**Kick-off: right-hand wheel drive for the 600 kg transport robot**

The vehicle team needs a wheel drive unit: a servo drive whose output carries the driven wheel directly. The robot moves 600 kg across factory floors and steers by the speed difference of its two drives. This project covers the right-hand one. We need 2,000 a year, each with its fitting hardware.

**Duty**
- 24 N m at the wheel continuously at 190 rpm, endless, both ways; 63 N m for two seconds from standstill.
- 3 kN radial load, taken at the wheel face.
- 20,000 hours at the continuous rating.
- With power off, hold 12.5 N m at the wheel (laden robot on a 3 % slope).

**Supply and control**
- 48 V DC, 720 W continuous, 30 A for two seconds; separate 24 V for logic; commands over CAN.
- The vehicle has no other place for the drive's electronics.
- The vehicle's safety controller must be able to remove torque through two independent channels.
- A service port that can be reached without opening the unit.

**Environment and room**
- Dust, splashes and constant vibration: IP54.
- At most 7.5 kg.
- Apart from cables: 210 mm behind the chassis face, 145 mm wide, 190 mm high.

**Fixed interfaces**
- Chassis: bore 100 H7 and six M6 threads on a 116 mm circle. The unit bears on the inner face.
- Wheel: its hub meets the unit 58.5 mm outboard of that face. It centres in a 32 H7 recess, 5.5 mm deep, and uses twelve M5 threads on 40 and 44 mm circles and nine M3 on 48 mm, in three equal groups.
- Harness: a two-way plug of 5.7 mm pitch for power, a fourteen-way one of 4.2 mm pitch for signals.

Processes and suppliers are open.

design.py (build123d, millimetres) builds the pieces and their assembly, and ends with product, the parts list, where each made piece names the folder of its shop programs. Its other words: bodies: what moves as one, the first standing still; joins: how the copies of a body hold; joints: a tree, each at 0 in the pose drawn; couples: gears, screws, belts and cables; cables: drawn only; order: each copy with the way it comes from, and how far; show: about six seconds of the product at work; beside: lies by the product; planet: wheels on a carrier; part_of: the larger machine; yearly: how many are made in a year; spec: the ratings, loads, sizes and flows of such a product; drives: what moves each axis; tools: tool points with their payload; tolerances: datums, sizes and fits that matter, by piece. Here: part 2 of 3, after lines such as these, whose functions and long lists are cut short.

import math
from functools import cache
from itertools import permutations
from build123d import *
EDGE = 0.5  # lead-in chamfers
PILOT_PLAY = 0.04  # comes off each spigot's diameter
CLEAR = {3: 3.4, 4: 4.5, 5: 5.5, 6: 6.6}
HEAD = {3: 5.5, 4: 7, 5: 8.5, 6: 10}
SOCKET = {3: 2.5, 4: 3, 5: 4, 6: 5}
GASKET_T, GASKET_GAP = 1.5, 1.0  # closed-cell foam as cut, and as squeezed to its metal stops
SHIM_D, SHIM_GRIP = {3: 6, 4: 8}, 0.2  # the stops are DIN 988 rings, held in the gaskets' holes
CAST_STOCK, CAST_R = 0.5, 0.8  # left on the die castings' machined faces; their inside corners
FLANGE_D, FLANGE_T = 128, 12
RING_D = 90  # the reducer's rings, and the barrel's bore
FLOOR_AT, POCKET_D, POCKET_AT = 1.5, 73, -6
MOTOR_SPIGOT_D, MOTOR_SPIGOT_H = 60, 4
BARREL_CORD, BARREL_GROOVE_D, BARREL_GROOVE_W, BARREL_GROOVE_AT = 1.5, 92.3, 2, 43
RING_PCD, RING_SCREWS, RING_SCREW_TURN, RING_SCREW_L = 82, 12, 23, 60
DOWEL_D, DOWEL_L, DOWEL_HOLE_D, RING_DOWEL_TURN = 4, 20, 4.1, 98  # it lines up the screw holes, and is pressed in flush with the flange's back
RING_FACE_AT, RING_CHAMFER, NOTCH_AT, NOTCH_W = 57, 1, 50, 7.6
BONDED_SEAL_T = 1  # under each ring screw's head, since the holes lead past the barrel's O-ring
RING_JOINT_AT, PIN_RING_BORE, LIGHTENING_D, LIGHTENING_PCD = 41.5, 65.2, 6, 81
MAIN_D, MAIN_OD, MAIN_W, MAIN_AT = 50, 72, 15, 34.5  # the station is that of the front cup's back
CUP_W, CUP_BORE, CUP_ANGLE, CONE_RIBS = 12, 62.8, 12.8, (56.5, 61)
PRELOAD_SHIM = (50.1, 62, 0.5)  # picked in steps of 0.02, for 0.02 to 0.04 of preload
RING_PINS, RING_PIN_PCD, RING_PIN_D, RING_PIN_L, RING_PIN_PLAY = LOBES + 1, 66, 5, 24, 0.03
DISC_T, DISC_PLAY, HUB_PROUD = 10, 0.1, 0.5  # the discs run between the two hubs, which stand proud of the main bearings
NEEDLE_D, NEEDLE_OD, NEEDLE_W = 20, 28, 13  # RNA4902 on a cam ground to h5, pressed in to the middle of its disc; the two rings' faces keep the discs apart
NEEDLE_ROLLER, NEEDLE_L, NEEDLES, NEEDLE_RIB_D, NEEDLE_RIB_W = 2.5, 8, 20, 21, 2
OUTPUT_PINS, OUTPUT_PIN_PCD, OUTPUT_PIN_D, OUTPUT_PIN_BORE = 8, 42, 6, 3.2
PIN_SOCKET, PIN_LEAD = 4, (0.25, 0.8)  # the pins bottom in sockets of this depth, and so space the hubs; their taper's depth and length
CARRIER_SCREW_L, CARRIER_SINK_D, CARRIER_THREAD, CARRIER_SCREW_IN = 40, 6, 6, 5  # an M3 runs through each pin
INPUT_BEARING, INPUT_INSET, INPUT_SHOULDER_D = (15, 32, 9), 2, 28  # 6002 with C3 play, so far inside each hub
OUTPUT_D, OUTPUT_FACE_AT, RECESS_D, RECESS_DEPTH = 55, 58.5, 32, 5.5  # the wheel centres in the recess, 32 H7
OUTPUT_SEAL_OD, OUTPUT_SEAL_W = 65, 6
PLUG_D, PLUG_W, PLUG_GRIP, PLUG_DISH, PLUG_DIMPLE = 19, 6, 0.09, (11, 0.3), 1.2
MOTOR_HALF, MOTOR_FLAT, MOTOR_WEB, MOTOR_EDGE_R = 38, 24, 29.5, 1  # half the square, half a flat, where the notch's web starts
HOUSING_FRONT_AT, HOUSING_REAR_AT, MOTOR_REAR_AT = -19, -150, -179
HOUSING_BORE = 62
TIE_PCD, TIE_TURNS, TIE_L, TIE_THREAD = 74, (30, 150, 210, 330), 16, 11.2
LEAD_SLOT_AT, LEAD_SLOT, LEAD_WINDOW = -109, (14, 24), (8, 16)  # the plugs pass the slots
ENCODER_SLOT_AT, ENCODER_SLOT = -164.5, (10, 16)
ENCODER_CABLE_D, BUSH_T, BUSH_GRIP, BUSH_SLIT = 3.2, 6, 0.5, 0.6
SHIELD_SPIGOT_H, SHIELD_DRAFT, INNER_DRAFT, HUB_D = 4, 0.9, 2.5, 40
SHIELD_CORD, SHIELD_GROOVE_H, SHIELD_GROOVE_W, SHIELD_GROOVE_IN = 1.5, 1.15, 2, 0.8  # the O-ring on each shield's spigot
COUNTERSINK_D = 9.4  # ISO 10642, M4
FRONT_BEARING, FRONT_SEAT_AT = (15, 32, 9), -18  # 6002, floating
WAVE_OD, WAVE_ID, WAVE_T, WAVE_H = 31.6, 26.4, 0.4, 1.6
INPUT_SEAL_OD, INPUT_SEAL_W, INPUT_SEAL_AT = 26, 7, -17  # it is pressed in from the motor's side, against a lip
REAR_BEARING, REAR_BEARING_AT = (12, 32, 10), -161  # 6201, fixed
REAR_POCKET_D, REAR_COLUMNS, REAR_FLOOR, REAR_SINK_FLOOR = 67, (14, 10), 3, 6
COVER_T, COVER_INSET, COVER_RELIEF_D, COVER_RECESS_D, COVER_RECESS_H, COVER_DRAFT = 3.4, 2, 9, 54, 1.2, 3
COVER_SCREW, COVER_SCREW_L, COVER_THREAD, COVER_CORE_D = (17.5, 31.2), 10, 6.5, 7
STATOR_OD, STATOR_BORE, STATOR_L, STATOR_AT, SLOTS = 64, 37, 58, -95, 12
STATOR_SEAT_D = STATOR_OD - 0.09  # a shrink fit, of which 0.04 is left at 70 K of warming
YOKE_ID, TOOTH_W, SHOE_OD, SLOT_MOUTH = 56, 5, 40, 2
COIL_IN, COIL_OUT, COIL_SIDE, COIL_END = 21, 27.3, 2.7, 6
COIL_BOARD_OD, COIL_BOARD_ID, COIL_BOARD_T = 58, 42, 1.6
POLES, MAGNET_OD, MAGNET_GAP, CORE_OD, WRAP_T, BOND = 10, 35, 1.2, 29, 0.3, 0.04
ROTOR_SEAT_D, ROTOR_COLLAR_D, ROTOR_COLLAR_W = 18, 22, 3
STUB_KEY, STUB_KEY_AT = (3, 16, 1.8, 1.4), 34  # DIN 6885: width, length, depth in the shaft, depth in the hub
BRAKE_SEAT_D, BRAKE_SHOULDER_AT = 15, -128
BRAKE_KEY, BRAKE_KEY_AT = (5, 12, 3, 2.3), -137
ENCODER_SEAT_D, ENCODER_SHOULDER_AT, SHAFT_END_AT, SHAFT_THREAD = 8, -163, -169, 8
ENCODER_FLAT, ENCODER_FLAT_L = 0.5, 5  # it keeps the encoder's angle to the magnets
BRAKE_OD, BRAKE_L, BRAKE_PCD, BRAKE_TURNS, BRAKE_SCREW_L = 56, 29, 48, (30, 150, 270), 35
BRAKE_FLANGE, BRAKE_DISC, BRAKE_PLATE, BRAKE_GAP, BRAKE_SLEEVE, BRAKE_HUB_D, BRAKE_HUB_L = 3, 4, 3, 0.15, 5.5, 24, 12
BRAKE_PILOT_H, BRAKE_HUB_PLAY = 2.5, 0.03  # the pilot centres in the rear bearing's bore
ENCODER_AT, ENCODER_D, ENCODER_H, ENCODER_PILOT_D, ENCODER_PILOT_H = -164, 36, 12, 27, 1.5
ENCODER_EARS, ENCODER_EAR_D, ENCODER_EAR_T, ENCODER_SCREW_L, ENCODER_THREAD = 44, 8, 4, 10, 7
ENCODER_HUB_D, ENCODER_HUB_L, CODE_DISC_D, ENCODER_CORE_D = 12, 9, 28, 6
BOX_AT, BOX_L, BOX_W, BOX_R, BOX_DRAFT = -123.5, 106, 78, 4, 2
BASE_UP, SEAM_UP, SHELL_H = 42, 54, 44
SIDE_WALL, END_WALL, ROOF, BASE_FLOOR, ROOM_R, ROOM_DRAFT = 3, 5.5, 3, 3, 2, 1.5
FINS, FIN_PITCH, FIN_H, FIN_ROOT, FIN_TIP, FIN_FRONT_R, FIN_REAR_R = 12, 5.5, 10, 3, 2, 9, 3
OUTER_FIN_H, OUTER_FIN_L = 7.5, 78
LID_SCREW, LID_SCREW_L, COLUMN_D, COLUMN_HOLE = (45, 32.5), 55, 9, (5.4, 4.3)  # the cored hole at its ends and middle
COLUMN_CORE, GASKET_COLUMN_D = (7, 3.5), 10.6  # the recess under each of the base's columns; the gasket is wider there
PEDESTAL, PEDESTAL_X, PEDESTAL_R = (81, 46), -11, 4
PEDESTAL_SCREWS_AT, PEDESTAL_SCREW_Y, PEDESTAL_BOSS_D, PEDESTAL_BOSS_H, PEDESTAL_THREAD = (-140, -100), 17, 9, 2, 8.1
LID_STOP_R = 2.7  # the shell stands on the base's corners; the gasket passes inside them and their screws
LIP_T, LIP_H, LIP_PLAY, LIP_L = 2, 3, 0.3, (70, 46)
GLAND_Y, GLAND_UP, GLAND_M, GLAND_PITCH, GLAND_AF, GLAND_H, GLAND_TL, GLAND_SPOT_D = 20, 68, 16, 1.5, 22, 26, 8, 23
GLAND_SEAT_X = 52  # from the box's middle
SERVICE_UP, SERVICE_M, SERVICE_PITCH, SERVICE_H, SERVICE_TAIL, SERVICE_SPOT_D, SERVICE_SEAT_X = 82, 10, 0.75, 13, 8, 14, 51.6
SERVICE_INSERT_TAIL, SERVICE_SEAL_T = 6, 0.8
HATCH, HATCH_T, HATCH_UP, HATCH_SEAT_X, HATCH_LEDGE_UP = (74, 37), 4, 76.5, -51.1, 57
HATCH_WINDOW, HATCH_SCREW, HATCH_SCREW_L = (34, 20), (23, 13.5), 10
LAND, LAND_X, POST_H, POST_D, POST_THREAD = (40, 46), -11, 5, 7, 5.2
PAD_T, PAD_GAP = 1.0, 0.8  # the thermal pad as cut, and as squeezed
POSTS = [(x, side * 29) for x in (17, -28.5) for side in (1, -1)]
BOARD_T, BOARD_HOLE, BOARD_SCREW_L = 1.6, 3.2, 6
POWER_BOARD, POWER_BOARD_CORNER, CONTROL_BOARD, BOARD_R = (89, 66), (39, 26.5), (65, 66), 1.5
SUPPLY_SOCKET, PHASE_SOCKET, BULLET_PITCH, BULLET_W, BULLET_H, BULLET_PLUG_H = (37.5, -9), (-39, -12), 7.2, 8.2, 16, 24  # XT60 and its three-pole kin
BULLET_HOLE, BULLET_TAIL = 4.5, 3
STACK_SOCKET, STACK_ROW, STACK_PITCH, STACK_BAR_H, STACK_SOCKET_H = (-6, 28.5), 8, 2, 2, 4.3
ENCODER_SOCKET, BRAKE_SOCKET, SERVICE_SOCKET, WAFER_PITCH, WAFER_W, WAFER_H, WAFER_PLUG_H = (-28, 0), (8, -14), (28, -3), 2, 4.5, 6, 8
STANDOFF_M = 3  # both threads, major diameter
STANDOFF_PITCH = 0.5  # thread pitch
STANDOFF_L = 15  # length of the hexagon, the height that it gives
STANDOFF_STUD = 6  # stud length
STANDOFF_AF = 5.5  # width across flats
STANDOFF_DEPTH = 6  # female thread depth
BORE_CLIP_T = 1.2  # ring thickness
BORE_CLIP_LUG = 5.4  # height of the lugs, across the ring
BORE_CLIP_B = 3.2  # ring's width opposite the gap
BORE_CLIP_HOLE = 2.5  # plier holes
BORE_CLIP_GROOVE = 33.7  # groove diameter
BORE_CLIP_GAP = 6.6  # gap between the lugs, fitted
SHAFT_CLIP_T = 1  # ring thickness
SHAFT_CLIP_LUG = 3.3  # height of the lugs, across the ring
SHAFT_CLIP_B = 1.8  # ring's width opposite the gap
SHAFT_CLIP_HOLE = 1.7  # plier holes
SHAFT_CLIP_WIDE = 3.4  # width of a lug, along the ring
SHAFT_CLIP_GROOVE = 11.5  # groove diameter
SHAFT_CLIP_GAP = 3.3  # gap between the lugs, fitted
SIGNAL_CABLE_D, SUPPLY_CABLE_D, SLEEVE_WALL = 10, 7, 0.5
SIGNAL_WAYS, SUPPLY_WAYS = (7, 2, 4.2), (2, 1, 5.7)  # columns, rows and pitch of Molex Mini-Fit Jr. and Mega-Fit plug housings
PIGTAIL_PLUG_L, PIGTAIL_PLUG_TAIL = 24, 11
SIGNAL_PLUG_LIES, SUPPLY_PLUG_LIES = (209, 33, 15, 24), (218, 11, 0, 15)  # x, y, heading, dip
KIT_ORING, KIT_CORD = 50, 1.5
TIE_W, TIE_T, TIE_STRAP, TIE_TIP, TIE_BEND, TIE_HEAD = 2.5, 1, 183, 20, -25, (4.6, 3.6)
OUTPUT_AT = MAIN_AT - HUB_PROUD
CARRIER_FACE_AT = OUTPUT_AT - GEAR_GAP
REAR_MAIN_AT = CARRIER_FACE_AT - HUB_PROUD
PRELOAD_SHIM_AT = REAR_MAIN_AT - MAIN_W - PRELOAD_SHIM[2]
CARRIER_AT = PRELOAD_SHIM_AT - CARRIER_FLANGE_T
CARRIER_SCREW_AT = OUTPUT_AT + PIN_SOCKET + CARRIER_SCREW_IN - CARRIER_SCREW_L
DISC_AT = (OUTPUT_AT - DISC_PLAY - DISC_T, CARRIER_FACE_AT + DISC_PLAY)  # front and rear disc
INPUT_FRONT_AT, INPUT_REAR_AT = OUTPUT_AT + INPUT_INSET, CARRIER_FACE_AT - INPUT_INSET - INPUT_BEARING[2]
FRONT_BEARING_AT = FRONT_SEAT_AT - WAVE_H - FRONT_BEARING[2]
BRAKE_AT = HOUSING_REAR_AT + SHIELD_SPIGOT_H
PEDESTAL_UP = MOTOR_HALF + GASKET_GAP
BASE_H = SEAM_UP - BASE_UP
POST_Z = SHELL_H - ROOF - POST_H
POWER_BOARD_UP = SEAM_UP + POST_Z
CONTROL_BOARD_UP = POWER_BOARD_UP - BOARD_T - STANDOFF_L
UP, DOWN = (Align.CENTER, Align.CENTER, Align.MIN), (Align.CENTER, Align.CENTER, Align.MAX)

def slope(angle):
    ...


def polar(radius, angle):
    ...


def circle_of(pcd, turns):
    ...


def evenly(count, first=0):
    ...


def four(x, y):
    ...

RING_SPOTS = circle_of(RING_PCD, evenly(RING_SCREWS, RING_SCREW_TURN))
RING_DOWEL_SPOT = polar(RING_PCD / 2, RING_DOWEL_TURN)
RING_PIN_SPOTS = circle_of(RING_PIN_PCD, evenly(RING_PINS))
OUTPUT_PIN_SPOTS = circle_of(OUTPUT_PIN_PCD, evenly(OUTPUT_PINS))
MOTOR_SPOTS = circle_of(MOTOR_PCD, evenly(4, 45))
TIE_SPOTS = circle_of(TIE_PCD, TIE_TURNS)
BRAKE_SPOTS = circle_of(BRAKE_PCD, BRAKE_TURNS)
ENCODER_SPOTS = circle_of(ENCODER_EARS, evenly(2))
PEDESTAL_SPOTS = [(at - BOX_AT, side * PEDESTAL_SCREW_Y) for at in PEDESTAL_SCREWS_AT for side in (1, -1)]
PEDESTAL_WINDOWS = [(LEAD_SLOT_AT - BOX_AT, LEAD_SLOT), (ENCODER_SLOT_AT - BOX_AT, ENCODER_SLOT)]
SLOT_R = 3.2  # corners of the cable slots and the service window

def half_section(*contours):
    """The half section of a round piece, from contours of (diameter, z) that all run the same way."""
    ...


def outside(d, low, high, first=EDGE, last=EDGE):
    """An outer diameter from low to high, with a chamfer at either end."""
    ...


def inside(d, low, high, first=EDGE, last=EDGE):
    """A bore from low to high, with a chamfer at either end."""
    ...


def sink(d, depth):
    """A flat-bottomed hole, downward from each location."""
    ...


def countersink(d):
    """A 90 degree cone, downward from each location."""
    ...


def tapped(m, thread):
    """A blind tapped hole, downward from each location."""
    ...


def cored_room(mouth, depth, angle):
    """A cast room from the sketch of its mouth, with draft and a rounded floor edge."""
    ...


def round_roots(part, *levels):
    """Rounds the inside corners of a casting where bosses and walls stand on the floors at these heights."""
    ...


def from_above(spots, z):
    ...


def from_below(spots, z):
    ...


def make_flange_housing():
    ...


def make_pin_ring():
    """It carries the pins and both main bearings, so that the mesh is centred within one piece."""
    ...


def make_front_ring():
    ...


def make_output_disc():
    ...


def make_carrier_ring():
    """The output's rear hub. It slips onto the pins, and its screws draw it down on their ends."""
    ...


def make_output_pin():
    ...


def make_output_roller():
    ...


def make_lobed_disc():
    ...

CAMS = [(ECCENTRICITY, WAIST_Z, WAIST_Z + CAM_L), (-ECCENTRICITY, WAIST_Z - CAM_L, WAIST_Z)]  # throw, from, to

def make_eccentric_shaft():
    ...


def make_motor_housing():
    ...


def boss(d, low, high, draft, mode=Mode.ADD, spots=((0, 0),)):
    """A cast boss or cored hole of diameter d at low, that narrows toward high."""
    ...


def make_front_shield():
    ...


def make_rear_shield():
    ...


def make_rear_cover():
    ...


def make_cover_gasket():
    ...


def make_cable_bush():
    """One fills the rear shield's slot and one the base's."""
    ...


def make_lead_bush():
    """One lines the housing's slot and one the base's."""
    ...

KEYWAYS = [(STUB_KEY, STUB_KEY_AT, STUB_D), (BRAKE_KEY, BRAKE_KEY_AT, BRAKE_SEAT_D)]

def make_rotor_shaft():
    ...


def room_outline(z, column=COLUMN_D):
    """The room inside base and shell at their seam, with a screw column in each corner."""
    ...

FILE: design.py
def fin_comb():
    """The section of the roof with its fins, seen along the axis."""
    points = [(-BOX_W / 2, SHELL_H)]
    for k in range(FINS):
        y, top = (k - (FINS - 1) / 2) * FIN_PITCH, SHELL_H + (OUTER_FIN_H if k in (0, FINS - 1) else FIN_H)
        points += [(y - FIN_ROOT / 2, SHELL_H), (y - FIN_TIP / 2, top), (y + FIN_TIP / 2, top), (y + FIN_ROOT / 2, SHELL_H)]
    with BuildSketch(Plane.YZ) as comb:
        Polygon(*points, (BOX_W / 2, SHELL_H), (BOX_W / 2 + 1, -2), (-BOX_W / 2 - 1, -2), align=None)
        fillet([v for v in comb.vertices() if abs(v.X) < BOX_W / 2 - 1], 0.8)
    return comb.sketch


@cache
def shell_casting():
    s, lean = CAST_STOCK, slope(BOX_DRAFT)
    with BuildPart() as casting:
        with BuildSketch(Plane.XY.offset(-s)):
            RectangleRounded(BOX_L, BOX_W, BOX_R)
        extrude(amount=SHELL_H + FIN_H + s + 1, taper=BOX_DRAFT)
        with BuildSketch(Plane.XZ) as side:  # the fins' ends are rounded, more in front
            top, half = SHELL_H + FIN_H + 0.01, BOX_L / 2 - (SHELL_H + s) * lean - 0.2
            Polygon((-BOX_L, -2), (BOX_L, -2), (BOX_L, SHELL_H), (half, SHELL_H), (half - FIN_H * lean, top), (-half + FIN_H * lean, top), (-half, SHELL_H), (-BOX_L, SHELL_H), align=None)
            rear, front = side.vertices().group_by(Axis.Y)[-1].sort_by(Axis.X)
            fillet(front, FIN_FRONT_R)
            fillet(side.vertices().group_by(Axis.Y)[-1].sort_by(Axis.X)[0], FIN_REAR_R)
        extrude(amount=BOX_W, both=True, mode=Mode.INTERSECT)
        extrude(fin_comb(), amount=BOX_L, both=True, mode=Mode.INTERSECT)
        with BuildSketch(Plane.XY.offset(SHELL_H)):  # the outer fins stop short of the lid screws
            with Locations(*four(OUTER_FIN_L / 2 + 10, (FINS - 2) / 2 * FIN_PITCH + 10)):
                Rectangle(20, 20)
        extrude(amount=FIN_H, taper=-BOX_DRAFT * 2, mode=Mode.SUBTRACT)
        add(cored_room(room_outline(-s), SHELL_H - ROOF + s, ROOM_DRAFT), mode=Mode.SUBTRACT)
        with BuildSketch(Plane.XY.offset(SHELL_H - ROOF)):  # cooling land behind the transistors
            with Locations((LAND_X, 0)):
                RectangleRounded(LAND[0] + 1, LAND[1] + 1, 2)
        extrude(amount=PAD_GAP - POST_H - s, taper=5)
        round_roots(casting.part, SHELL_H - ROOF)
        boss(POST_D + 1, SHELL_H - ROOF, POST_Z - s, 5, spots=POSTS)
        with BuildSketch(Plane.XY.offset(SHELL_H - ROOF)):  # a rib ties each of the boards' posts to the wall
            with Locations(*[(x, y + math.copysign(POST_D / 2 + 1, y)) for x, y in POSTS]):
                Rectangle(ROOF, POST_D - 2)
        extrude(amount=1.5 - POST_H, taper=5)
        round_roots(casting.part, SHELL_H - ROOF)
        for end in (-s, SHELL_H):  # the lid screws' holes are cored from both ends
            boss(COLUMN_HOLE[0], end, SHELL_H / 2, math.degrees(math.atan((COLUMN_HOLE[0] - COLUMN_HOLE[1]) / 2 / abs(end - SHELL_H / 2))), Mode.SUBTRACT, four(*LID_SCREW))
    return casting.part


def front_wall(x, y, up):
    return Location(Plane((x, y, up - SEAM_UP), x_dir=(0, 1, 0), z_dir=(1, 0, 0)))


HATCH_SEAT = Plane((HATCH_SEAT_X, 0, HATCH_UP - SEAM_UP), x_dir=(0, -1, 0), z_dir=(-1, 0, 0))
PORT_DEPTH = 8.5  # of the threads for glands and socket


def make_controller_shell():
    with BuildPart() as shell:
        add(shell_casting())
        split(bisect_by=Plane.XY, keep=Keep.TOP)
        with Locations((LAND_X, 0, POST_Z + PAD_GAP)):
            Box(LAND[0] + 2, LAND[1] + 2, 1, align=DOWN, mode=Mode.SUBTRACT)
        with from_above(POSTS, POST_Z):
            sink(POST_D + 1, 1)
        with from_below(POSTS, POST_Z):
            tapped(3, POST_THREAD)
        ports = [(GLAND_SEAT_X, side * GLAND_Y, GLAND_UP, GLAND_M, GLAND_SPOT_D) for side in (1, -1)] + [(SERVICE_SEAT_X, 0, SERVICE_UP, SERVICE_M, SERVICE_SPOT_D)]
        for x, y, up, thread, spot in ports:
            with Locations(front_wall(x, y, up)):
                sink(thread, PORT_DEPTH)
                Cylinder(spot / 2, 2, align=UP, mode=Mode.SUBTRACT)
        with Locations((HATCH_SEAT_X, 0, HATCH_LEDGE_UP - SEAM_UP)):  # the service cover's seat
            Box(3, BOX_W, SHELL_H + FIN_H, align=(Align.MAX, Align.CENTER, Align.MIN), mode=Mode.SUBTRACT)
        with BuildSketch(HATCH_SEAT):
            RectangleRounded(*HATCH_WINDOW, SLOT_R)
            with Locations(*four(*HATCH_SCREW)):
                Circle(3 / 2)
        extrude(amount=-END_WALL - 1, mode=Mode.SUBTRACT)
    return shell.part


PEDESTAL_H = BASE_UP - PEDESTAL_UP
LIP_OUT = (BOX_L / 2 - END_WALL - LIP_PLAY, BOX_W / 2 - SIDE_WALL - LIP_PLAY)


def lips(z, grow=0):
    """Where the three lips stand that locate the shell; grown, they run into the walls."""
    with BuildSketch(Plane.XY.offset(z)) as sketch:
        with Locations(*[(0, side * (LIP_OUT[1] + (grow - LIP_T) / 2)) for side in (1, -1)]):
            RectangleRounded(LIP_L[0], LIP_T + grow, CAST_R)
        with Locations((LIP_OUT[0] + (grow - LIP_T) / 2, 0)):
            RectangleRounded(LIP_T + grow, LIP_L[1], CAST_R)
    return sketch.sketch


def lid_stops(radius):
    """The four corners, up to this radius inside the lid screws."""
    with BuildSketch() as stops:
        with Locations(*four(LID_SCREW[0] - radius + COLUMN_D, LID_SCREW[1] - radius + COLUMN_D)):
            RectangleRounded(2 * COLUMN_D, 2 * COLUMN_D, radius)
    return stops.sketch


@cache
def base_casting():
    s = CAST_STOCK
    with BuildPart() as casting:
        with BuildSketch(Plane.XY.offset(BASE_H + s)):
            RectangleRounded(BOX_L, BOX_W, BOX_R)
        extrude(amount=-BASE_H - s, taper=BOX_DRAFT)
        with BuildSketch():
            with Locations((PEDESTAL_X, 0)):
                RectangleRounded(*PEDESTAL, PEDESTAL_R)
        extrude(amount=-PEDESTAL_H - s, taper=BOX_DRAFT)
        add(cored_room(room_outline(BASE_H + s), BASE_FLOOR - BASE_H - s, INNER_DRAFT), mode=Mode.SUBTRACT)
        boss(PEDESTAL_BOSS_D, BASE_FLOOR, BASE_FLOOR + PEDESTAL_BOSS_H, 5, spots=PEDESTAL_SPOTS)
        boss(COLUMN_CORE[0], 0, COLUMN_CORE[1], 2 * INNER_DRAFT, Mode.SUBTRACT, four(*LID_SCREW))
        round_roots(casting.part, 0, BASE_FLOOR)
        extrude(lips(BASE_FLOOR - 1, 3 * s), amount=BASE_H - GASKET_GAP - BASE_FLOOR + LIP_H + 1, taper=BOX_DRAFT)
        round_roots(casting.part, BASE_FLOOR, BASE_H + s)
    return casting.part


def make_controller_base():
    with BuildPart() as base:
        add(base_casting())
        split(bisect_by=Plane.XY.offset(-PEDESTAL_H), keep=Keep.TOP)
        with BuildSketch(Plane.XY.offset(BASE_H)):  # the corner stops are faced
            add(lid_stops(LID_STOP_R))
        extrude(amount=LIP_H, mode=Mode.SUBTRACT)
        with BuildSketch(Plane.XY.offset(BASE_H - GASKET_GAP)):  # the gasket's seat is milled between lips and stops
            Rectangle(BOX_L + 2, BOX_W + 2)
            Rectangle(LIP_L[0] + 1, 2 * LIP_OUT[1], mode=Mode.SUBTRACT)
            Rectangle(LIP_OUT[0], LIP_L[1] + 1, align=(Align.MIN, Align.CENTER), mode=Mode.SUBTRACT)
            add(lid_stops(LID_STOP_R), mode=Mode.SUBTRACT)
        extrude(amount=LIP_H + 1, mode=Mode.SUBTRACT)
        with BuildSketch(Plane.XY.offset(-PEDESTAL_H)):
            for x, size in PEDESTAL_WINDOWS:
                with Locations((x, 0)):
                    RectangleRounded(*size, SLOT_R)
        extrude(amount=PEDESTAL_H + BASE_FLOOR, mode=Mode.SUBTRACT)
        with from_below(PEDESTAL_SPOTS, -PEDESTAL_H):
            sink(CLEAR[4], PEDESTAL_H + BASE_FLOOR + PEDESTAL_BOSS_H)
        with from_below(four(*LID_SCREW), 0):
            sink(4, BASE_H)
    return base.part


def make_lid_gasket():
    with BuildPart() as gasket:
        with BuildSketch() as flat:
            Rectangle(BOX_L, BOX_W)
            add(lid_stops(LID_STOP_R + SHIM_GRIP), mode=Mode.SUBTRACT)
            fillet([v for v in flat.vertices() if abs(v.X) > BOX_L / 2 - 0.1 or abs(v.Y) > BOX_W / 2 - 0.1], CAST_R)
            add(room_outline(0, GASKET_COLUMN_D), mode=Mode.SUBTRACT)
        extrude(amount=GASKET_T)
    return gasket.part


def make_pedestal_gasket():
    with BuildPart() as gasket:
        with BuildSketch():
            with Locations((PEDESTAL_X, 0)):
                RectangleRounded(*PEDESTAL, PEDESTAL_R)
            for x, size in PEDESTAL_WINDOWS:
                with Locations((x, 0)):
                    RectangleRounded(*size, SLOT_R, mode=Mode.SUBTRACT)
            with Locations(*PEDESTAL_SPOTS):
                Circle((SHIM_D[4] - SHIM_GRIP) / 2, mode=Mode.SUBTRACT)
        extrude(amount=GASKET_T)
    return gasket.part


def make_service_cover():
    with BuildPart() as cover:
        with BuildSketch():
            RectangleRounded(*HATCH, BOARD_R)
            with Locations(*four(*HATCH_SCREW)):
                Circle(CLEAR[3] / 2, mode=Mode.SUBTRACT)
        extrude(amount=HATCH_T)
    return cover.part


def make_service_gasket():
    with BuildPart() as gasket:
        with BuildSketch():
            RectangleRounded(*HATCH, BOARD_R)
            RectangleRounded(*HATCH_WINDOW, SLOT_R, mode=Mode.SUBTRACT)
            with Locations(*four(*HATCH_SCREW)):
                Circle((SHIM_D[3] - SHIM_GRIP) / 2, mode=Mode.SUBTRACT)
        extrude(amount=GASKET_T)
    return gasket.part


def make_thermal_pad():
    with BuildPart() as pad:
        with BuildSketch():
            RectangleRounded(*LAND, BOARD_R)
        extrude(amount=PAD_T)
    return pad.part


def power_board_outline():
    (x, y), (a, b) = (size / 2 for size in POWER_BOARD), POWER_BOARD_CORNER
    return [(x, b), (a, b), (a, y), (-a, y), (-a, b), (-x, b), (-x, -b), (-a, -b), (-a, -y), (a, -y), (a, -b), (x, -b)]


def bare_board(outline, bullets=()):
    with BuildPart() as board:
        with BuildSketch() as flat:
            Polygon(*outline, align=None)
            fillet(flat.vertices(), BOARD_R)
            with Locations(*POSTS):
                Circle(BOARD_HOLE / 2, mode=Mode.SUBTRACT)
            for at, ways in bullets:
                with Locations(at), GridLocations(0, BULLET_PITCH, 1, ways):
                    Circle(BULLET_HOLE / 2, mode=Mode.SUBTRACT)
        extrude(amount=BOARD_T)
    return board.part


def make_power_board():
    return bare_board(power_board_outline(), ((SUPPLY_SOCKET, 2), (PHASE_SOCKET, 3)))


def make_control_board():
    return bare_board(four(CONTROL_BOARD[0] / 2, CONTROL_BOARD[1] / 2))


# ---------------------------------------------------------------- bought parts

def make_ring(bore, outer, width):
    with BuildPart() as ring:
        Cylinder(outer / 2, width, align=UP)
        Cylinder(bore / 2, width, align=UP, mode=Mode.SUBTRACT)
    return ring.part


def hex_socket(across, depth, top):
    with BuildSketch(Plane.XY.offset(top)) as socket:
        RegularPolygon(across / 2, 6, major_radius=False)
    extrude(socket.sketch, amount=-depth, mode=Mode.SUBTRACT)


def shank(m, length):
    tip = min(0.12 * m, 0.6)
    return [(m - 2 * tip, -length), (m, tip - length), (m, 0)]


def make_cap_screw(m, length):
    with BuildPart() as screw:
        revolve(half_section(shank(m, length) + outside(HEAD[m], 0, m, 0, 0.1 * m)), axis=Axis.Z)
        hex_socket(SOCKET[m], 0.55 * m, m)
    return screw.part


def make_button_screw(length):
    with BuildPart() as screw:  # ISO 7380, M3
        revolve(half_section(shank(3, length) + [(5.7, 0), (5.7, 0.25), (5.2, 0.7), (4, 1.3), (2.6, 1.65)]), axis=Axis.Z)
        hex_socket(2, 1.1, 1.65)
    return screw.part


def make_countersunk_screw(length):
    with BuildPart() as screw:  # ISO 10642, M4
        revolve(half_section(shank(4, length)[:2] + [(4, -2.48), (8.96, 0)]), axis=Axis.Z)
        hex_socket(2.5, 1.5, 0)
    return screw.part


def make_dowel_pin(d, length):
    with BuildPart() as pin:
        revolve(half_section(outside(d, 0, length, 0.08 * d, 0.08 * d)), axis=Axis.Z)
    return pin.part


def make_key(width, length, *_):
    with BuildPart() as key:
        with BuildSketch():
            SlotOverall(length, width)
        extrude(amount=width)
        chamfer(key.faces().filter_by(Axis.Z).edges(), 0.2)
    return key.part


def ball_row(bore, outer, width, mode, play=0):
    with Locations((0, 0, width / 2)):
        Torus((bore + outer) / 4, 0.12 * (outer - bore) + play, mode=mode)


def make_inner_ring(bore, outer, width):
    with BuildPart() as ring:
        add(make_ring(bore, bore + 0.32 * (outer - bore), width))
        ball_row(bore, outer, width, Mode.SUBTRACT, 0.01)
    return ring.part


def make_outer_ring(bore, outer, width):
    with BuildPart() as ring:  # the row of balls is the bead inside it
        revolve(half_section(outside(outer, 0, width, 0.3, 0.3), inside(bore + 0.32 * (outer - bore) + 0.5, 0, width, 0, 0)), axis=Axis.Z)
        ball_row(bore, outer, width, Mode.ADD)
    return ring.part


def raceway(z, play=0):
    return CUP_BORE + 2 * z * slope(CUP_ANGLE) - play, z


def make_main_cup():
    """Its back lies on z = 0."""
    with BuildPart() as cup:
        revolve(half_section(outside(MAIN_OD, 0, CUP_W, last=0.3), [raceway(0), raceway(CUP_W)]), axis=Axis.Z)
    return cup.part


def make_main_cone():
    (small, large), low, high = CONE_RIBS, 0.1 * MAIN_W, 0.8 * MAIN_W
    with BuildPart() as cone:  # the row of rollers is the band between the two ribs
        revolve(half_section([(small, 0), (small, low), raceway(low, 0.04), raceway(high, 0.04), (large, high), (large, MAIN_W)], inside(MAIN_D, 0, MAIN_W)), axis=Axis.Z)
    return cone.part


def make_needle_cup():
    with BuildPart() as cup:
        revolve(half_section(outside(NEEDLE_OD, 0, NEEDLE_W, 0.3, 0.3), inside(NEEDLE_RIB_D, 0, NEEDLE_W, 0, 0)), axis=Axis.Z)
        with Locations((0, 0, NEEDLE_W - NEEDLE_RIB_W)):
            sink(NEEDLE_D + 2 * NEEDLE_ROLLER, NEEDLE_W - 2 * NEEDLE_RIB_W)
    return cup.part


def make_needles():
    middle = (NEEDLE_D + NEEDLE_ROLLER) / 2
    with BuildPart() as needles:
        with Locations((0, 0, NEEDLE_W / 2)):
            Cylinder(middle + 0.5, NEEDLE_W - 2 * NEEDLE_RIB_W - 0.2)
            Cylinder(middle - 0.4, NEEDLE_W, mode=Mode.SUBTRACT)
            with PolarLocations(middle, NEEDLES):
                Cylinder(NEEDLE_ROLLER / 2 - 0.01, NEEDLE_L)
    return needles.part


def make_lip_seal(shaft, outer, width):
    """The air side lies on z = 0."""
    room = (outer - shaft) / 2
    section = [(0.93, 0), (1, 0.1), (1, 0.9), (0.93, 1), (0.76, 1), (0.72, 0.95), (0.72, 0.28), (0.4, 0.28), (0.36, 0.42), (0.52, 0.6), (0.52, 0.72), (0.45, 0.95), (0.3, 0.95), (0, 0.72), (0.2, 0.3), (0.05, 0.1), (0.05, 0.04), (0.25, 0)]
    with BuildPart() as seal:
        with BuildSketch(Plane.XZ):
            Polygon(*[(shaft / 2 + a * room, b * width) for a, b in section], align=None)
        revolve(axis=Axis.Z)
    return seal.part


def make_centre_plug():
    with BuildPart() as plug:
        revolve(half_section(outside(PLUG_D + PLUG_GRIP, 0, PLUG_W)), axis=Axis.Z)
        with from_below([(0, 0)], 0):
            sink(PLUG_D - 3, PLUG_W - 1.2)
        with Locations((0, 0, PLUG_W)):
            sink(*PLUG_DISH)
        with Locations((0, 0, PLUG_W - PLUG_DISH[1])):
            countersink(PLUG_DIMPLE)
    return plug.part


def make_o_ring(bore, cord):
    with BuildPart() as ring:
        Torus((bore + cord) / 2, cord / 2)
    return ring.part


def make_wave_washer():
    rise = (WAVE_H - WAVE_T) / 2
    rims = [Edge.make_spline([(*polar(d / 2, a), rise + rise * math.cos(math.radians(3 * a))) for a in evenly(36)], periodic=True) for d in (WAVE_ID, WAVE_OD)]
    with BuildPart() as washer:
        extrude(Face.make_surface_from_curves(*rims), amount=WAVE_T, dir=(0, 0, 1))
    return washer.part


def make_shaft_clip_ring():
    inner = SHAFT_CLIP_GROOVE / 2  # it sits on the groove's floor
    across = SHAFT_CLIP_GAP / 2 + SHAFT_CLIP_WIDE / 2  # from the middle to a plier hole
    with BuildPart() as ring:
        with BuildSketch() as flat:
            with Locations((0, 0.2 * SHAFT_CLIP_B)):
                Circle(inner + 0.8 * SHAFT_CLIP_B)  # off centre: the ring thins towards its lugs
            with Locations((-across, -0.6 * inner), (across, -0.6 * inner)):
                Rectangle(SHAFT_CLIP_WIDE, inner + SHAFT_CLIP_LUG, align=(Align.CENTER, Align.MAX))
            Circle(inner + SHAFT_CLIP_LUG, mode=Mode.INTERSECT)
            Circle(inner, mode=Mode.SUBTRACT)
            Rectangle(SHAFT_CLIP_GAP, inner + 2 * SHAFT_CLIP_LUG, align=(Align.CENTER, Align.MAX), mode=Mode.SUBTRACT)
            fillet(flat.vertices(), 0.15 * SHAFT_CLIP_B)
            down = math.sqrt((inner + SHAFT_CLIP_LUG - SHAFT_CLIP_HOLE) ** 2 - across**2)
            with Locations((-across, -down), (across, -down)):
                Circle(SHAFT_CLIP_HOLE / 2, mode=Mode.SUBTRACT)  # for the pliers
        extrude(amount=SHAFT_CLIP_T)
    return ring.part


def make_bore_clip_ring():
    outer = BORE_CLIP_GROOVE / 2  # it presses on the groove's floor
    reach, across = outer - BORE_CLIP_LUG + BORE_CLIP_HOLE, BORE_CLIP_GAP / 2 + BORE_CLIP_HOLE  # a plier hole from the middle of the ring, and of the gap
    turn = math.asin(across / reach)
    with BuildPart() as ring:
        with BuildSketch() as flat:
            Circle(outer + BORE_CLIP_B)
            with Locations((0, -0.2 * BORE_CLIP_B)):
                Circle(outer - 0.8 * BORE_CLIP_B, mode=Mode.SUBTRACT)  # off centre: the ring thins towards its lugs
            with Locations(Location((0, 0, 0), (0, 0, math.degrees(turn)))):
                with Locations((-BORE_CLIP_GAP / 4, -outer)):
                    Rectangle(2 * BORE_CLIP_HOLE + BORE_CLIP_GAP / 2, 2 * BORE_CLIP_LUG)
            mirror(about=Plane.YZ)
            Circle(outer, mode=Mode.INTERSECT)
            Rectangle(BORE_CLIP_GAP, 2 * outer, align=(Align.CENTER, Align.MAX), mode=Mode.SUBTRACT)
            fillet(flat.vertices(), 0.2 * BORE_CLIP_B)
            with Locations(*[(side * across, -reach * math.cos(turn)) for side in (-1, 1)]):
                Circle(BORE_CLIP_HOLE / 2, mode=Mode.SUBTRACT)  # for the pliers
        extrude(amount=BORE_CLIP_T)
    return ring.part


def make_stator():
    with BuildPart() as stack:
        with BuildSketch():
            Circle(STATOR_OD / 2)
            Circle(YOKE_ID / 2, mode=Mode.SUBTRACT)
            Circle(SHOE_OD / 2)
            with PolarLocations((YOKE_ID + SHOE_OD) / 4, SLOTS):
                Rectangle((YOKE_ID - SHOE_OD) / 2 + 2, TOOTH_W)
            Circle(STATOR_BORE / 2, mode=Mode.SUBTRACT)
            with PolarLocations(SHOE_OD / 2, SLOTS, 180 / SLOTS):
                Rectangle(SHOE_OD - STATOR_BORE + 1, SLOT_MOUTH, mode=Mode.SUBTRACT)
        extrude(amount=STATOR_L)
    return stack.part


def make_windings():
    with BuildPart() as coil:
        with BuildSketch(Plane.YZ.offset(COIL_IN)):
            with Locations((0, STATOR_L / 2)):
                RectangleRounded(TOOTH_W + 2 * COIL_SIDE, STATOR_L + 2 * COIL_END, 4)
                Rectangle(TOOTH_W, STATOR_L, mode=Mode.SUBTRACT)
        extrude(amount=COIL_OUT - COIL_IN)
    with BuildPart() as windings:
        with PolarLocations(0, SLOTS):
            add(coil.part)
    return windings.part


def make_magnets():
    with BuildPart() as magnets:
        with BuildSketch():
            Circle(MAGNET_OD / 2)
            Circle(CORE_OD / 2, mode=Mode.SUBTRACT)
            with PolarLocations((MAGNET_OD + CORE_OD) / 4, POLES):
                Rectangle(MAGNET_OD - CORE_OD, MAGNET_GAP, mode=Mode.SUBTRACT)
        extrude(amount=STATOR_L)
    return magnets.part


def make_brake_body():
    coil = BRAKE_FLANGE + BRAKE_DISC + BRAKE_PLATE + BRAKE_GAP
    with BuildPart() as body:
        revolve(half_section(outside(REAR_BEARING[1] - PILOT_PLAY, -BRAKE_PILOT_H, 0, last=0) + outside(BRAKE_OD, 0, BRAKE_FLANGE, 0, 0)), axis=Axis.Z)
        revolve(half_section(outside(BRAKE_OD, coil, BRAKE_L, first=0)), axis=Axis.Z)
        with from_above(BRAKE_SPOTS, 0):
            Cylinder(BRAKE_SLEEVE / 2, BRAKE_L - 1, align=UP)
        with from_above(BRAKE_SPOTS, BRAKE_L):
            sink(BOARD_HOLE, BRAKE_L)
        with Locations((0, 0, BRAKE_L)):
            sink(BRAKE_HUB_D + 1, BRAKE_L + BRAKE_PILOT_H)
    return body.part


def make_brake_armature():
    with BuildPart() as plate:
        add(make_ring(BRAKE_HUB_D + 1, BRAKE_OD - 1, BRAKE_PLATE))
        with from_above(BRAKE_SPOTS, BRAKE_PLATE):
            sink(BRAKE_SLEEVE + 0.1, BRAKE_PLATE)
    return plate.part


def make_brake_disc():
    with BuildPart() as disc:
        Cylinder((BRAKE_PCD - BRAKE_SLEEVE) / 2 - 1, BRAKE_DISC, align=UP)
        Cylinder(BRAKE_HUB_D / 2, BRAKE_HUB_L, align=UP)
        revolve(half_section(inside(BRAKE_SEAT_D + BRAKE_HUB_PLAY, 0, BRAKE_HUB_L)), axis=Axis.Z, mode=Mode.SUBTRACT)
        Box(BRAKE_KEY[0] + BRAKE_HUB_PLAY, BRAKE_SEAT_D / 2 + BRAKE_KEY[3], BRAKE_HUB_L, align=(Align.CENTER, Align.MIN, Align.MIN), mode=Mode.SUBTRACT)
    return disc.part


def make_encoder_case():
    """It seats on z = 0 and stands toward -z."""
    with BuildPart() as case:
        revolve(half_section(outside(ENCODER_D, -ENCODER_H, 0, last=0) + outside(ENCODER_PILOT_D - PILOT_PLAY, 0, ENCODER_PILOT_H, 0, 0.3)), axis=Axis.Z)
        with BuildSketch():
            SlotCenterToCenter(ENCODER_EARS, ENCODER_EAR_D)
        extrude(amount=-ENCODER_EAR_T)
        with from_above(ENCODER_SPOTS, 0):
            sink(CLEAR[3], ENCODER_EAR_T)
        with Locations((0, 0, ENCODER_PILOT_H)):
            sink(ENCODER_PILOT_D - 5, ENCODER_PILOT_H + 2)
            sink(ENCODER_HUB_D + 0.6, ENCODER_PILOT_H + ENCODER_H)
        with Locations((0, 0, -4)):
            sink(CODE_DISC_D + 1, 2)
    return case.part


def make_encoder_rotor():
    """It seats on the shaft's shoulder at z = 0."""
    with BuildPart() as rotor:
        Cylinder(ENCODER_HUB_D / 2, ENCODER_HUB_L, align=DOWN)
        with Locations((0, 0, ENCODER_AT - ENCODER_SHOULDER_AT - 4.5)):
            Cylinder(CODE_DISC_D / 2, 1, align=DOWN)
        sink(ENCODER_SEAT_D, ENCODER_SHOULDER_AT - SHAFT_END_AT + 0.5)
        with Locations((0, ENCODER_SEAT_D / 2 - ENCODER_FLAT, SHAFT_END_AT - ENCODER_SHOULDER_AT - 0.5)):
            Box(ENCODER_SEAT_D - 2, ENCODER_FLAT, ENCODER_FLAT_L, align=(Align.CENTER, Align.MIN, Align.MIN))
        sink(CLEAR[3], ENCODER_HUB_L)
    return rotor.part


def hexagon(across, low, high):
    with BuildPart() as nut:
        revolve(half_section(outside(1.16 * across, low, high, 0.06 * across, 0.06 * across)), axis=Axis.Z)
        with BuildSketch(Plane.XY.offset(low)):
            RegularPolygon(across / 2, 6, major_radius=False)
        extrude(amount=high - low, mode=Mode.INTERSECT)
    return nut.part


GLAND_HEX, GLAND_NECK_D, GLAND_NECK_H, GLAND_INSERT_D = 6, 18.5, 17, 14


def make_gland_body():
    with BuildPart() as body:
        add(hexagon(GLAND_AF, 1, GLAND_HEX))
        revolve(half_section(outside(GLAND_M, 1 - GLAND_TL, 2, last=0) + outside(GLAND_NECK_D, 2, GLAND_NECK_H, 0, 0)), axis=Axis.Z)
        with Locations((0, 0, GLAND_NECK_H)):
            sink(SIGNAL_CABLE_D + 0.8, GLAND_H + GLAND_TL)
            sink(GLAND_INSERT_D, GLAND_NECK_H - GLAND_HEX)
    return body.part


def make_gland_seal(cable):
    with BuildPart() as seal:
        add(make_ring(GLAND_M + 0.2, GLAND_AF, 1))
        with Locations((0, 0, GLAND_HEX)):
            add(make_ring(cable, GLAND_INSERT_D - 0.1, GLAND_H - GLAND_HEX - 3))
    return seal.part


def make_gland_nut():
    with BuildPart() as nut:
        add(hexagon(GLAND_AF, GLAND_HEX + 1, GLAND_NECK_H))
        with Locations((0, 0, GLAND_HEX + 2)):
            Cylinder(GLAND_AF / 2 - 0.3, GLAND_H - GLAND_HEX - 2, align=UP)
        fillet(nut.edges().group_by(Axis.Z)[-1], 4.5)
        with from_below([(0, 0)], GLAND_HEX + 1):
            sink(GLAND_NECK_D + 0.1, GLAND_NECK_H - GLAND_HEX - 0.5)
            sink(GLAND_INSERT_D, GLAND_H - GLAND_HEX - 4)
            sink(SIGNAL_CABLE_D + 1, GLAND_H)
    return nut.part


def make_service_socket():
    with BuildPart() as shell:
        revolve(half_section(outside(SERVICE_M, -SERVICE_TAIL, 1, last=0) + outside(SERVICE_M + 1, 1, SERVICE_H, first=0)), axis=Axis.Z)
        add(hexagon(SERVICE_M + 2, SERVICE_SEAL_T, 3))
        with Locations((0, 0, SERVICE_H)):
            sink(8, 7)  # takes an M8 plug to IEC 61076-2-104
            sink(7, SERVICE_H + SERVICE_TAIL)
        add(make_service_insert(), mode=Mode.SUBTRACT)
    return shell.part


def make_service_insert():
    with BuildPart() as insert:
        revolve(half_section(outside(7, -SERVICE_INSERT_TAIL, 0, 0, 0) + outside(8, 0, SERVICE_H - 7, 0, 0) + outside(5.4, SERVICE_H - 7, SERVICE_H - 0.5, 0, 0.3)), axis=Axis.Z)
        Box(8, 1.5, SERVICE_INSERT_TAIL, align=DOWN)
        with from_above(circle_of(3.4, evenly(3, 90)), SERVICE_H):
            sink(1, 7)
    return insert.part

def make_standoff():
    up, down = (Align.CENTER, Align.CENTER, Align.MIN), (Align.CENTER, Align.CENTER, Align.MAX)
    with BuildPart() as standoff:
        Cylinder(0.59 * STANDOFF_AF, STANDOFF_L, align=up)
        chamfer(standoff.edges().filter_by(GeomType.CIRCLE), 0.08 * STANDOFF_AF)  # turned ends, which cut the hexagon's corners
        with BuildSketch():
            RegularPolygon(STANDOFF_AF / 2, 6, major_radius=False, rotation=30)
        extrude(amount=STANDOFF_L, mode=Mode.INTERSECT)
        with Locations((0, 0, STANDOFF_L)):
            Cylinder(STANDOFF_M / 2, STANDOFF_DEPTH, align=down, mode=Mode.SUBTRACT)  # female thread, at its major diameter
        Cylinder(STANDOFF_M / 2 - 0.65 * STANDOFF_PITCH, 1.5 * STANDOFF_PITCH, align=down)  # undercut
        with Locations((0, 0, -1.5 * STANDOFF_PITCH)):
            Cylinder(STANDOFF_M / 2, STANDOFF_STUD - 1.5 * STANDOFF_PITCH, align=down)  # stud
        chamfer(standoff.edges().group_by(Axis.Z)[0], 0.6 * STANDOFF_PITCH)
    return standoff.part


SHROUD = 0.6  # wall of the board sockets


def make_board_socket(width, length, height):
    """An upright socket, keyed by a slot in its wall."""
    with BuildPart() as socket:
        Box(width, length, height, align=UP)
        with Locations((0, 0, 2)):
            Box(width - 2 * SHROUD, length - 2 * SHROUD, height, align=UP, mode=Mode.SUBTRACT)
            Box(width, 2, height, align=(Align.MIN, Align.CENTER, Align.MIN), mode=Mode.SUBTRACT)
    return socket.part


def make_board_plug(width, length, height, top):
    with BuildPart() as plug:
        with Locations((0, 0, 2)):
            Box(width - 2 * SHROUD, length - 2 * SHROUD, top - 2, align=UP)
            Box(width / 2, 1.8, top - 2, align=(Align.MIN, Align.CENTER, Align.MIN))
        with Locations((0, 0, height + 0.2)):
            Box(width, length, top - height - 0.2, align=UP)
    return plug.part


def bullet_size(ways):
    return BULLET_W, ways * BULLET_PITCH + 1.1, BULLET_H


def make_bullet_socket(ways):
    with BuildPart() as socket:
        add(make_board_socket(*bullet_size(ways)))
        with GridLocations(0, BULLET_PITCH, 1, ways):
            Cylinder(BULLET_HOLE / 2 - 0.1, BULLET_TAIL, align=DOWN)  # solder tails
    return socket.part


def wafer_size(ways):
    return WAFER_W, (ways + 1) * WAFER_PITCH, WAFER_H


STACK_PINS = [((k - (STACK_ROW - 1) / 2) * STACK_PITCH, side * STACK_PITCH / 2) for k in range(STACK_ROW) for side in (1, -1)]


def make_stack_header():
    with BuildPart() as header:
        Box(STACK_ROW * STACK_PITCH, 2 * STACK_PITCH, STACK_BAR_H, align=UP)
        with Locations(*STACK_PINS):
            Box(0.5, 0.5, STANDOFF_L - 1, align=UP)
    return header.part


def make_stack_socket():
    with BuildPart() as socket:
        Box(STACK_ROW * STACK_PITCH + 0.4, 2 * STACK_PITCH, STACK_SOCKET_H, align=DOWN)
        with from_above(STACK_PINS, -0.5):
            Box(0.7, 0.7, STACK_SOCKET_H, align=DOWN, mode=Mode.SUBTRACT)
    return socket.part


def plug_size(ways):
    columns, rows, pitch = ways
    return columns * pitch + 3.4, rows * pitch + 3.4


def plug_spots(ways):
    columns, rows, pitch = ways
    return [((k - (columns - 1) / 2) * pitch, ((rows - 1) / 2 - row) * pitch) for k in range(columns) for row in range(rows)]


def make_pigtail_plug(ways):
    """The cores enter at z = 0; the shroud opens toward +z."""
    (width, height), pitch = plug_size(ways), ways[2]
    with BuildPart() as plug:
        Box(width - 2, height - 2, PIGTAIL_PLUG_TAIL, align=UP)
        with Locations((0, 0, PIGTAIL_PLUG_TAIL)):
            Box(width, height, PIGTAIL_PLUG_L - PIGTAIL_PLUG_TAIL, align=UP)
        with Locations((0, height / 2, PIGTAIL_PLUG_L - 5)):
            Box(3.4, 2.8, 3)  # the latch's catch
        with from_below(plug_spots(ways), 0):
            Box(pitch - 0.8, pitch - 0.8, 7, align=DOWN, mode=Mode.SUBTRACT)
        with from_above(plug_spots(ways), PIGTAIL_PLUG_L):
            Box(pitch - 0.5, pitch - 0.5, 10, align=DOWN, mode=Mode.SUBTRACT)
    return plug.part


def make_flange_bolt():
    with BuildPart() as bolt:  # DIN 6921, M5 x 10
        add(hexagon(8, 0, 5.4))
        revolve(half_section(shank(5, 10) + [(11.8, 0), (11.8, 1), (8, 1.8)]), axis=Axis.Z)
    return bolt.part


def make_conical_washer(bore, outer, thick, height):
    with BuildPart() as washer:
        revolve(half_section([(outer, 0), (outer, thick)], [(bore, height - thick), (bore, height)]), axis=Axis.Z)
    return washer.part


def make_cable_tie():
    with BuildPart() as tie:
        with BuildSketch():
            Rectangle(TIE_STRAP, TIE_W, align=(Align.MAX, Align.CENTER))
            with Locations(Location((-TIE_STRAP, 0), TIE_BEND)):
                Circle(TIE_W / 2)
                Polygon((0, TIE_W / 2), (-TIE_TIP, TIE_W / 4), (-TIE_TIP, -TIE_W / 4), (0, -TIE_W / 2), align=None)
        extrude(amount=TIE_T)
        Box(TIE_HEAD[0], TIE_HEAD[0], TIE_HEAD[1], align=UP)
        Box(TIE_T + 0.2, TIE_W + 0.2, TIE_HEAD[1], align=UP, mode=Mode.SUBTRACT)
    return tie.part


# ---------------------------------------------------------------- places

LEAN = math.atan2(FLANGE_D / 2 - MOTOR_HALF, EDGE - FLANGE_T - MOTOR_REAR_AT)
UNIT = Pos(0, 0, MOTOR_HALF * math.cos(LEAN) - MOTOR_REAR_AT * math.sin(LEAN)) * Rot(0, -math.degrees(LEAN), 0)
AXIAL = UNIT * Location(Plane.YZ)
BOX = UNIT * Pos(BOX_AT, 0, 0)
SHELL = BOX * Pos(0, 0, SEAM_UP)
FLIP = Rot(180, 0, 0)
POWER, CONTROL = (BOX * Pos(0, 0, up) * FLIP for up in (POWER_BOARD_UP, CONTROL_BOARD_UP))
SQUEEZE = (GASKET_T - GASKET_GAP) / 2
HATCH_PLACE = SHELL * HATCH_SEAT.location
GLANDS = [SHELL * front_wall(GLAND_SEAT_X, side * GLAND_Y, GLAND_UP) for side in (-1, 1)]  # signal, supply
SERVICE = SHELL * front_wall(SERVICE_SEAT_X, 0, SERVICE_UP)
DISCS = [AXIAL * Pos(CAMS[0][0], 0, DISC_AT[0]), AXIAL * Pos(CAMS[1][0], 0, DISC_AT[1]) * Rot(0, 0, 360 / OUTPUT_PINS)]  # turned on by one hole, which is two and a half lobes
NEEDLE_PLACES = [place * Pos(0, 0, (DISC_T - NEEDLE_W) / 2) for place in DISCS]


def station(at, spot=(0, 0)):
    return AXIAL * Pos(*spot, at)


def key_place(key, at, d):
    return AXIAL * Location(Plane((0, d / 2 - key[2], at), x_dir=(0, 0, 1), z_dir=(0, 1, 0)))


def lying_screw(x, y, heading, head, m, length):
    dip = math.atan2((head - m) / 2, length - 0.6)
    return Pos(x, y, head / 2 * math.cos(dip)) * Rot(0, 0, heading) * Rot(0, 90 - math.degrees(dip), 0)


def lying_plug(x, y, heading, dip, ways):
    high = PIGTAIL_PLUG_L * math.sin(math.radians(dip)) + plug_size(ways)[1] / 2 * math.cos(math.radians(dip))
    return Pos(x, y, high) * Rot(0, 0, heading) * Rot(0, dip, 0) * Location(Plane.YZ)


SIGNAL_PLUG, SUPPLY_PLUG = lying_plug(*SIGNAL_PLUG_LIES, SIGNAL_WAYS), lying_plug(*SUPPLY_PLUG_LIES, SUPPLY_WAYS)


def point(frame, *at):
    return [round(v, 3) for v in (frame * Pos(*at)).position]


def way(frame, *along):
    return [round(v, 5) for v in ((frame * Pos(*along)).position - frame.position).normalized()]


if __name__ == "__main__":
    lobed_disc, needle_cup, needles, roller = make_lobed_disc(), make_needle_cup(), make_needles(), make_output_roller()
    ring_pin, output_pin, main_cup, main_cone = make_dowel_pin(RING_PIN_D, RING_PIN_L), make_output_pin(), make_main_cup(), make_main_cone()
    input_inner, input_outer = make_inner_ring(*INPUT_BEARING), make_outer_ring(*INPUT_BEARING)
    ring_screw, tie_screw, lid_screw = (make_cap_screw(4, length) for length in (RING_SCREW_L, TIE_L, LID_SCREW_L))
    carrier_screw, brake_screw, encoder_screw, board_screw = (make_cap_screw(3, length) for length in (CARRIER_SCREW_L, BRAKE_SCREW_L, ENCODER_SCREW_L, BOARD_SCREW_L))
    motor_screw, sunk_screw = make_cap_screw(5, TIE_L), make_countersunk_screw(TIE_L)
    cover_screw, hatch_screw, standoff = make_button_screw(COVER_SCREW_L), make_button_screw(HATCH_SCREW_L), make_standoff()
    gland_body, gland_nut, cable_bush, lead_bush = make_gland_body(), make_gland_nut(), make_cable_bush(), make_lead_bush()
    small_shim, large_shim = (make_ring(m + 0.1, SHIM_D[m], GASKET_GAP) for m in (3, 4))
    bonded_seal = make_ring(CLEAR[4], HEAD[4], BONDED_SEAL_T)
    kit_ring, long_screw, short_screw, thin_screw = make_o_ring(KIT_ORING, KIT_CORD), make_cap_screw(6, 30), make_cap_screw(6, 16), make_cap_screw(5, 25)
    flange_bolt, large_washer, cable_tie = make_flange_bolt(), make_ring(6.4, 18, 1.6), make_cable_tie()
    conical_washer, lock_washer = make_conical_washer(6.4, 14, 1.5, 2), make_conical_washer(6.4, 10, 0.7, 0.9)
    cover_at, main_places = MOTOR_REAR_AT - GASKET_GAP, (station(MAIN_AT), station(REAR_MAIN_AT) * FLIP)
    assembly = Compound(children=[
        station(0) * make_flange_housing(),  # Flange housing-1
        station(BARREL_GROOVE_AT + BARREL_GROOVE_W / 2) * make_o_ring(RING_D - 1, BARREL_CORD),  # Barrel O-ring-1
        station(SHIELD_GROOVE_IN + SHIELD_GROOVE_W / 2 - FLANGE_T) * make_o_ring(MOTOR_SPIGOT_D - 2 * SHIELD_CORD + 0.2, SHIELD_CORD),  # Motor O-ring-1
        station(-FLANGE_T, RING_DOWEL_SPOT) * make_dowel_pin(DOWEL_D, DOWEL_L),  # Ring dowel-1
        station(FLOOR_AT) * make_pin_ring(),  # Pin ring-1
        *[station((REAR_MAIN_AT + MAIN_AT - RING_PIN_L) / 2, spot) * ring_pin for spot in RING_PIN_SPOTS],  # Ring pin
        station(RING_JOINT_AT) * make_front_ring(),  # Front ring-1
        *[station(NOTCH_AT, spot) * bonded_seal for spot in RING_SPOTS],  # Bonded seal
        *[station(NOTCH_AT + BONDED_SEAL_T, spot) * ring_screw for spot in RING_SPOTS],  # Ring screw, thread lock
        *[place * main_cup for place in main_places],  # Main bearing outer ring
        *[place * main_cone for place in main_places],  # Main bearing inner ring
        station(PRELOAD_SHIM_AT) * make_ring(*PRELOAD_SHIM),  # Preload shim-1
        station(RING_FACE_AT) * FLIP * make_lip_seal(OUTPUT_D, OUTPUT_SEAL_OD, OUTPUT_SEAL_W),  # Output seal-1
        station(OUTPUT_AT) * make_output_disc(),  # Output disc-1
        station(OUTPUT_FACE_AT - RECESS_DEPTH - PLUG_W) * make_centre_plug(),  # Centre plug-1
        *[station(CARRIER_FACE_AT - PIN_SOCKET, spot) * output_pin for spot in OUTPUT_PIN_SPOTS],  # Output pin
        *[station(CARRIER_FACE_AT + DISC_PLAY, spot) * roller for spot in OUTPUT_PIN_SPOTS],  # Output roller
        station(CARRIER_AT) * make_carrier_ring(),  # Carrier ring-1
        *[station(CARRIER_SCREW_AT, spot) * FLIP * carrier_screw for spot in OUTPUT_PIN_SPOTS],  # Carrier screw, thread lock
        *[place * lobed_disc for place in DISCS],  # Lobed disc
        *[place * needle_cup for place in NEEDLE_PLACES],  # Eccentric bearing cup
        *[place * needles for place in NEEDLE_PLACES],  # Eccentric bearing needles
        station(INPUT_REAR_AT) * make_eccentric_shaft(),  # Eccentric shaft-1
        *[station(at) * input_inner for at in (INPUT_FRONT_AT, INPUT_REAR_AT)],  # Input bearing inner ring
        *[station(at) * input_outer for at in (INPUT_FRONT_AT, INPUT_REAR_AT)],  # Input bearing outer ring
        station(HOUSING_REAR_AT) * make_motor_housing(),  # Motor housing-1
        station(HOUSING_FRONT_AT) * make_front_shield(),  # Front shield-1
        station(HOUSING_FRONT_AT - SHIELD_GROOVE_IN - SHIELD_GROOVE_W / 2) * make_o_ring(STATOR_SEAT_D - 2 * SHIELD_CORD + 0.2, SHIELD_CORD),  # Front shield O-ring-1
        *[station(-FLANGE_T - (COUNTERSINK_D - 8.96) / 2, spot) * sunk_screw for spot in TIE_SPOTS],  # Front shield screw, thread lock
        *[station(HOUSING_FRONT_AT, spot) * FLIP * motor_screw for spot in MOTOR_SPOTS],  # Motor screw, thread lock
        station(INPUT_SEAL_AT) * make_lip_seal(FRONT_BEARING[0], INPUT_SEAL_OD, INPUT_SEAL_W),  # Input seal-1
        station(FRONT_SEAT_AT - WAVE_H) * make_wave_washer(),  # Wave washer-1
        station(FRONT_BEARING_AT) * make_inner_ring(*FRONT_BEARING),  # Front bearing inner ring-1
        station(FRONT_BEARING_AT) * make_outer_ring(*FRONT_BEARING),  # Front bearing outer ring-1
        station(STATOR_AT) * make_stator(),  # Stator-1
        station(STATOR_AT) * make_windings(),  # Stator windings-1
        station(STATOR_AT - COIL_END - COIL_BOARD_T) * make_ring(COIL_BOARD_ID, COIL_BOARD_OD, COIL_BOARD_T),  # Coil connection ring-1
        station(STATOR_AT) * make_ring(ROTOR_SEAT_D, CORE_OD, STATOR_L),  # Rotor core-1
        station(STATOR_AT) * make_magnets(),  # Rotor magnets-1
        station(STATOR_AT) * make_ring(MAGNET_OD, MAGNET_OD + 2 * WRAP_T, STATOR_L),  # Rotor wrap-1
        station(SHAFT_END_AT) * make_rotor_shaft(),  # Rotor shaft-1
        key_place(*KEYWAYS[0]) * make_key(*STUB_KEY),  # Stub key-1
        key_place(*KEYWAYS[1]) * make_key(*BRAKE_KEY),  # Brake key-1
        station(BRAKE_AT) * make_brake_body(),  # Brake body-1
        station(BRAKE_AT + BRAKE_FLANGE + BRAKE_DISC) * make_brake_armature(),  # Brake armature-1
        station(BRAKE_AT + BRAKE_FLANGE) * make_brake_disc(),  # Brake disc-1
        *[station(BRAKE_AT + BRAKE_L, spot) * brake_screw for spot in BRAKE_SPOTS],  # Brake screw, thread lock
        station(HOUSING_REAR_AT) * make_rear_shield(),  # Rear shield-1
        station(HOUSING_REAR_AT + SHIELD_GROOVE_IN + SHIELD_GROOVE_W / 2) * make_o_ring(HOUSING_BORE - 2 * SHIELD_CORD + 0.2, SHIELD_CORD),  # Rear shield O-ring-1
        *[station(HOUSING_REAR_AT - REAR_SINK_FLOOR, spot) * FLIP * tie_screw for spot in TIE_SPOTS],  # Rear shield screw, thread lock
        station(REAR_BEARING_AT) * make_inner_ring(*REAR_BEARING),  # Rear bearing inner ring-1
        station(REAR_BEARING_AT) * make_outer_ring(*REAR_BEARING),  # Rear bearing outer ring-1
        station(REAR_BEARING_AT + REAR_BEARING[2]) * make_bore_clip_ring(),  # Bore circlip-1
        station(REAR_BEARING_AT - SHAFT_CLIP_T) * make_shaft_clip_ring(),  # Shaft circlip-1
        station(ENCODER_AT) * make_encoder_case(),  # Encoder case-1
        station(ENCODER_SHOULDER_AT) * make_encoder_rotor(),  # Encoder rotor-1
        station(ENCODER_SHOULDER_AT - ENCODER_HUB_L) * FLIP * encoder_screw,  # Encoder hub screw, thread lock-1
        *[station(ENCODER_AT - ENCODER_EAR_T, spot) * FLIP * encoder_screw for spot in ENCODER_SPOTS],  # Encoder screw, thread lock
        station(cover_at - SQUEEZE) * make_cover_gasket(),  # Cover gasket-1
        *[station(cover_at, spot) * small_shim for spot in four(*COVER_SCREW)],  # Rear cover shim
        station(cover_at) * make_rear_cover(),  # Rear cover-1
        *[station(cover_at - COVER_T, spot) * FLIP * cover_screw for spot in four(*COVER_SCREW)],  # Rear cover screw, thread lock
        *[UNIT * Pos(ENCODER_SLOT_AT, 0, up - BUSH_T) * cable_bush for up in (MOTOR_HALF, BASE_UP + BASE_FLOOR)],  # Cable bush
        *[UNIT * Pos(LEAD_SLOT_AT, 0, up - BUSH_T) * lead_bush for up in (MOTOR_HALF, BASE_UP + BASE_FLOOR)],  # Lead bush
        BOX * Pos(0, 0, MOTOR_HALF - SQUEEZE) * make_pedestal_gasket(),  # Pedestal gasket-1
        *[BOX * Pos(*spot, MOTOR_HALF) * large_shim for spot in PEDESTAL_SPOTS],  # Pedestal shim
        BOX * Pos(0, 0, BASE_UP) * make_controller_base(),  # Controller base-1
        *[BOX * Pos(*spot, BASE_UP + BASE_FLOOR + PEDESTAL_BOSS_H) * tie_screw for spot in PEDESTAL_SPOTS],  # Pedestal screw, thread lock
        SHELL * Pos(0, 0, SQUEEZE - GASKET_T) * make_lid_gasket(),  # Lid gasket-1
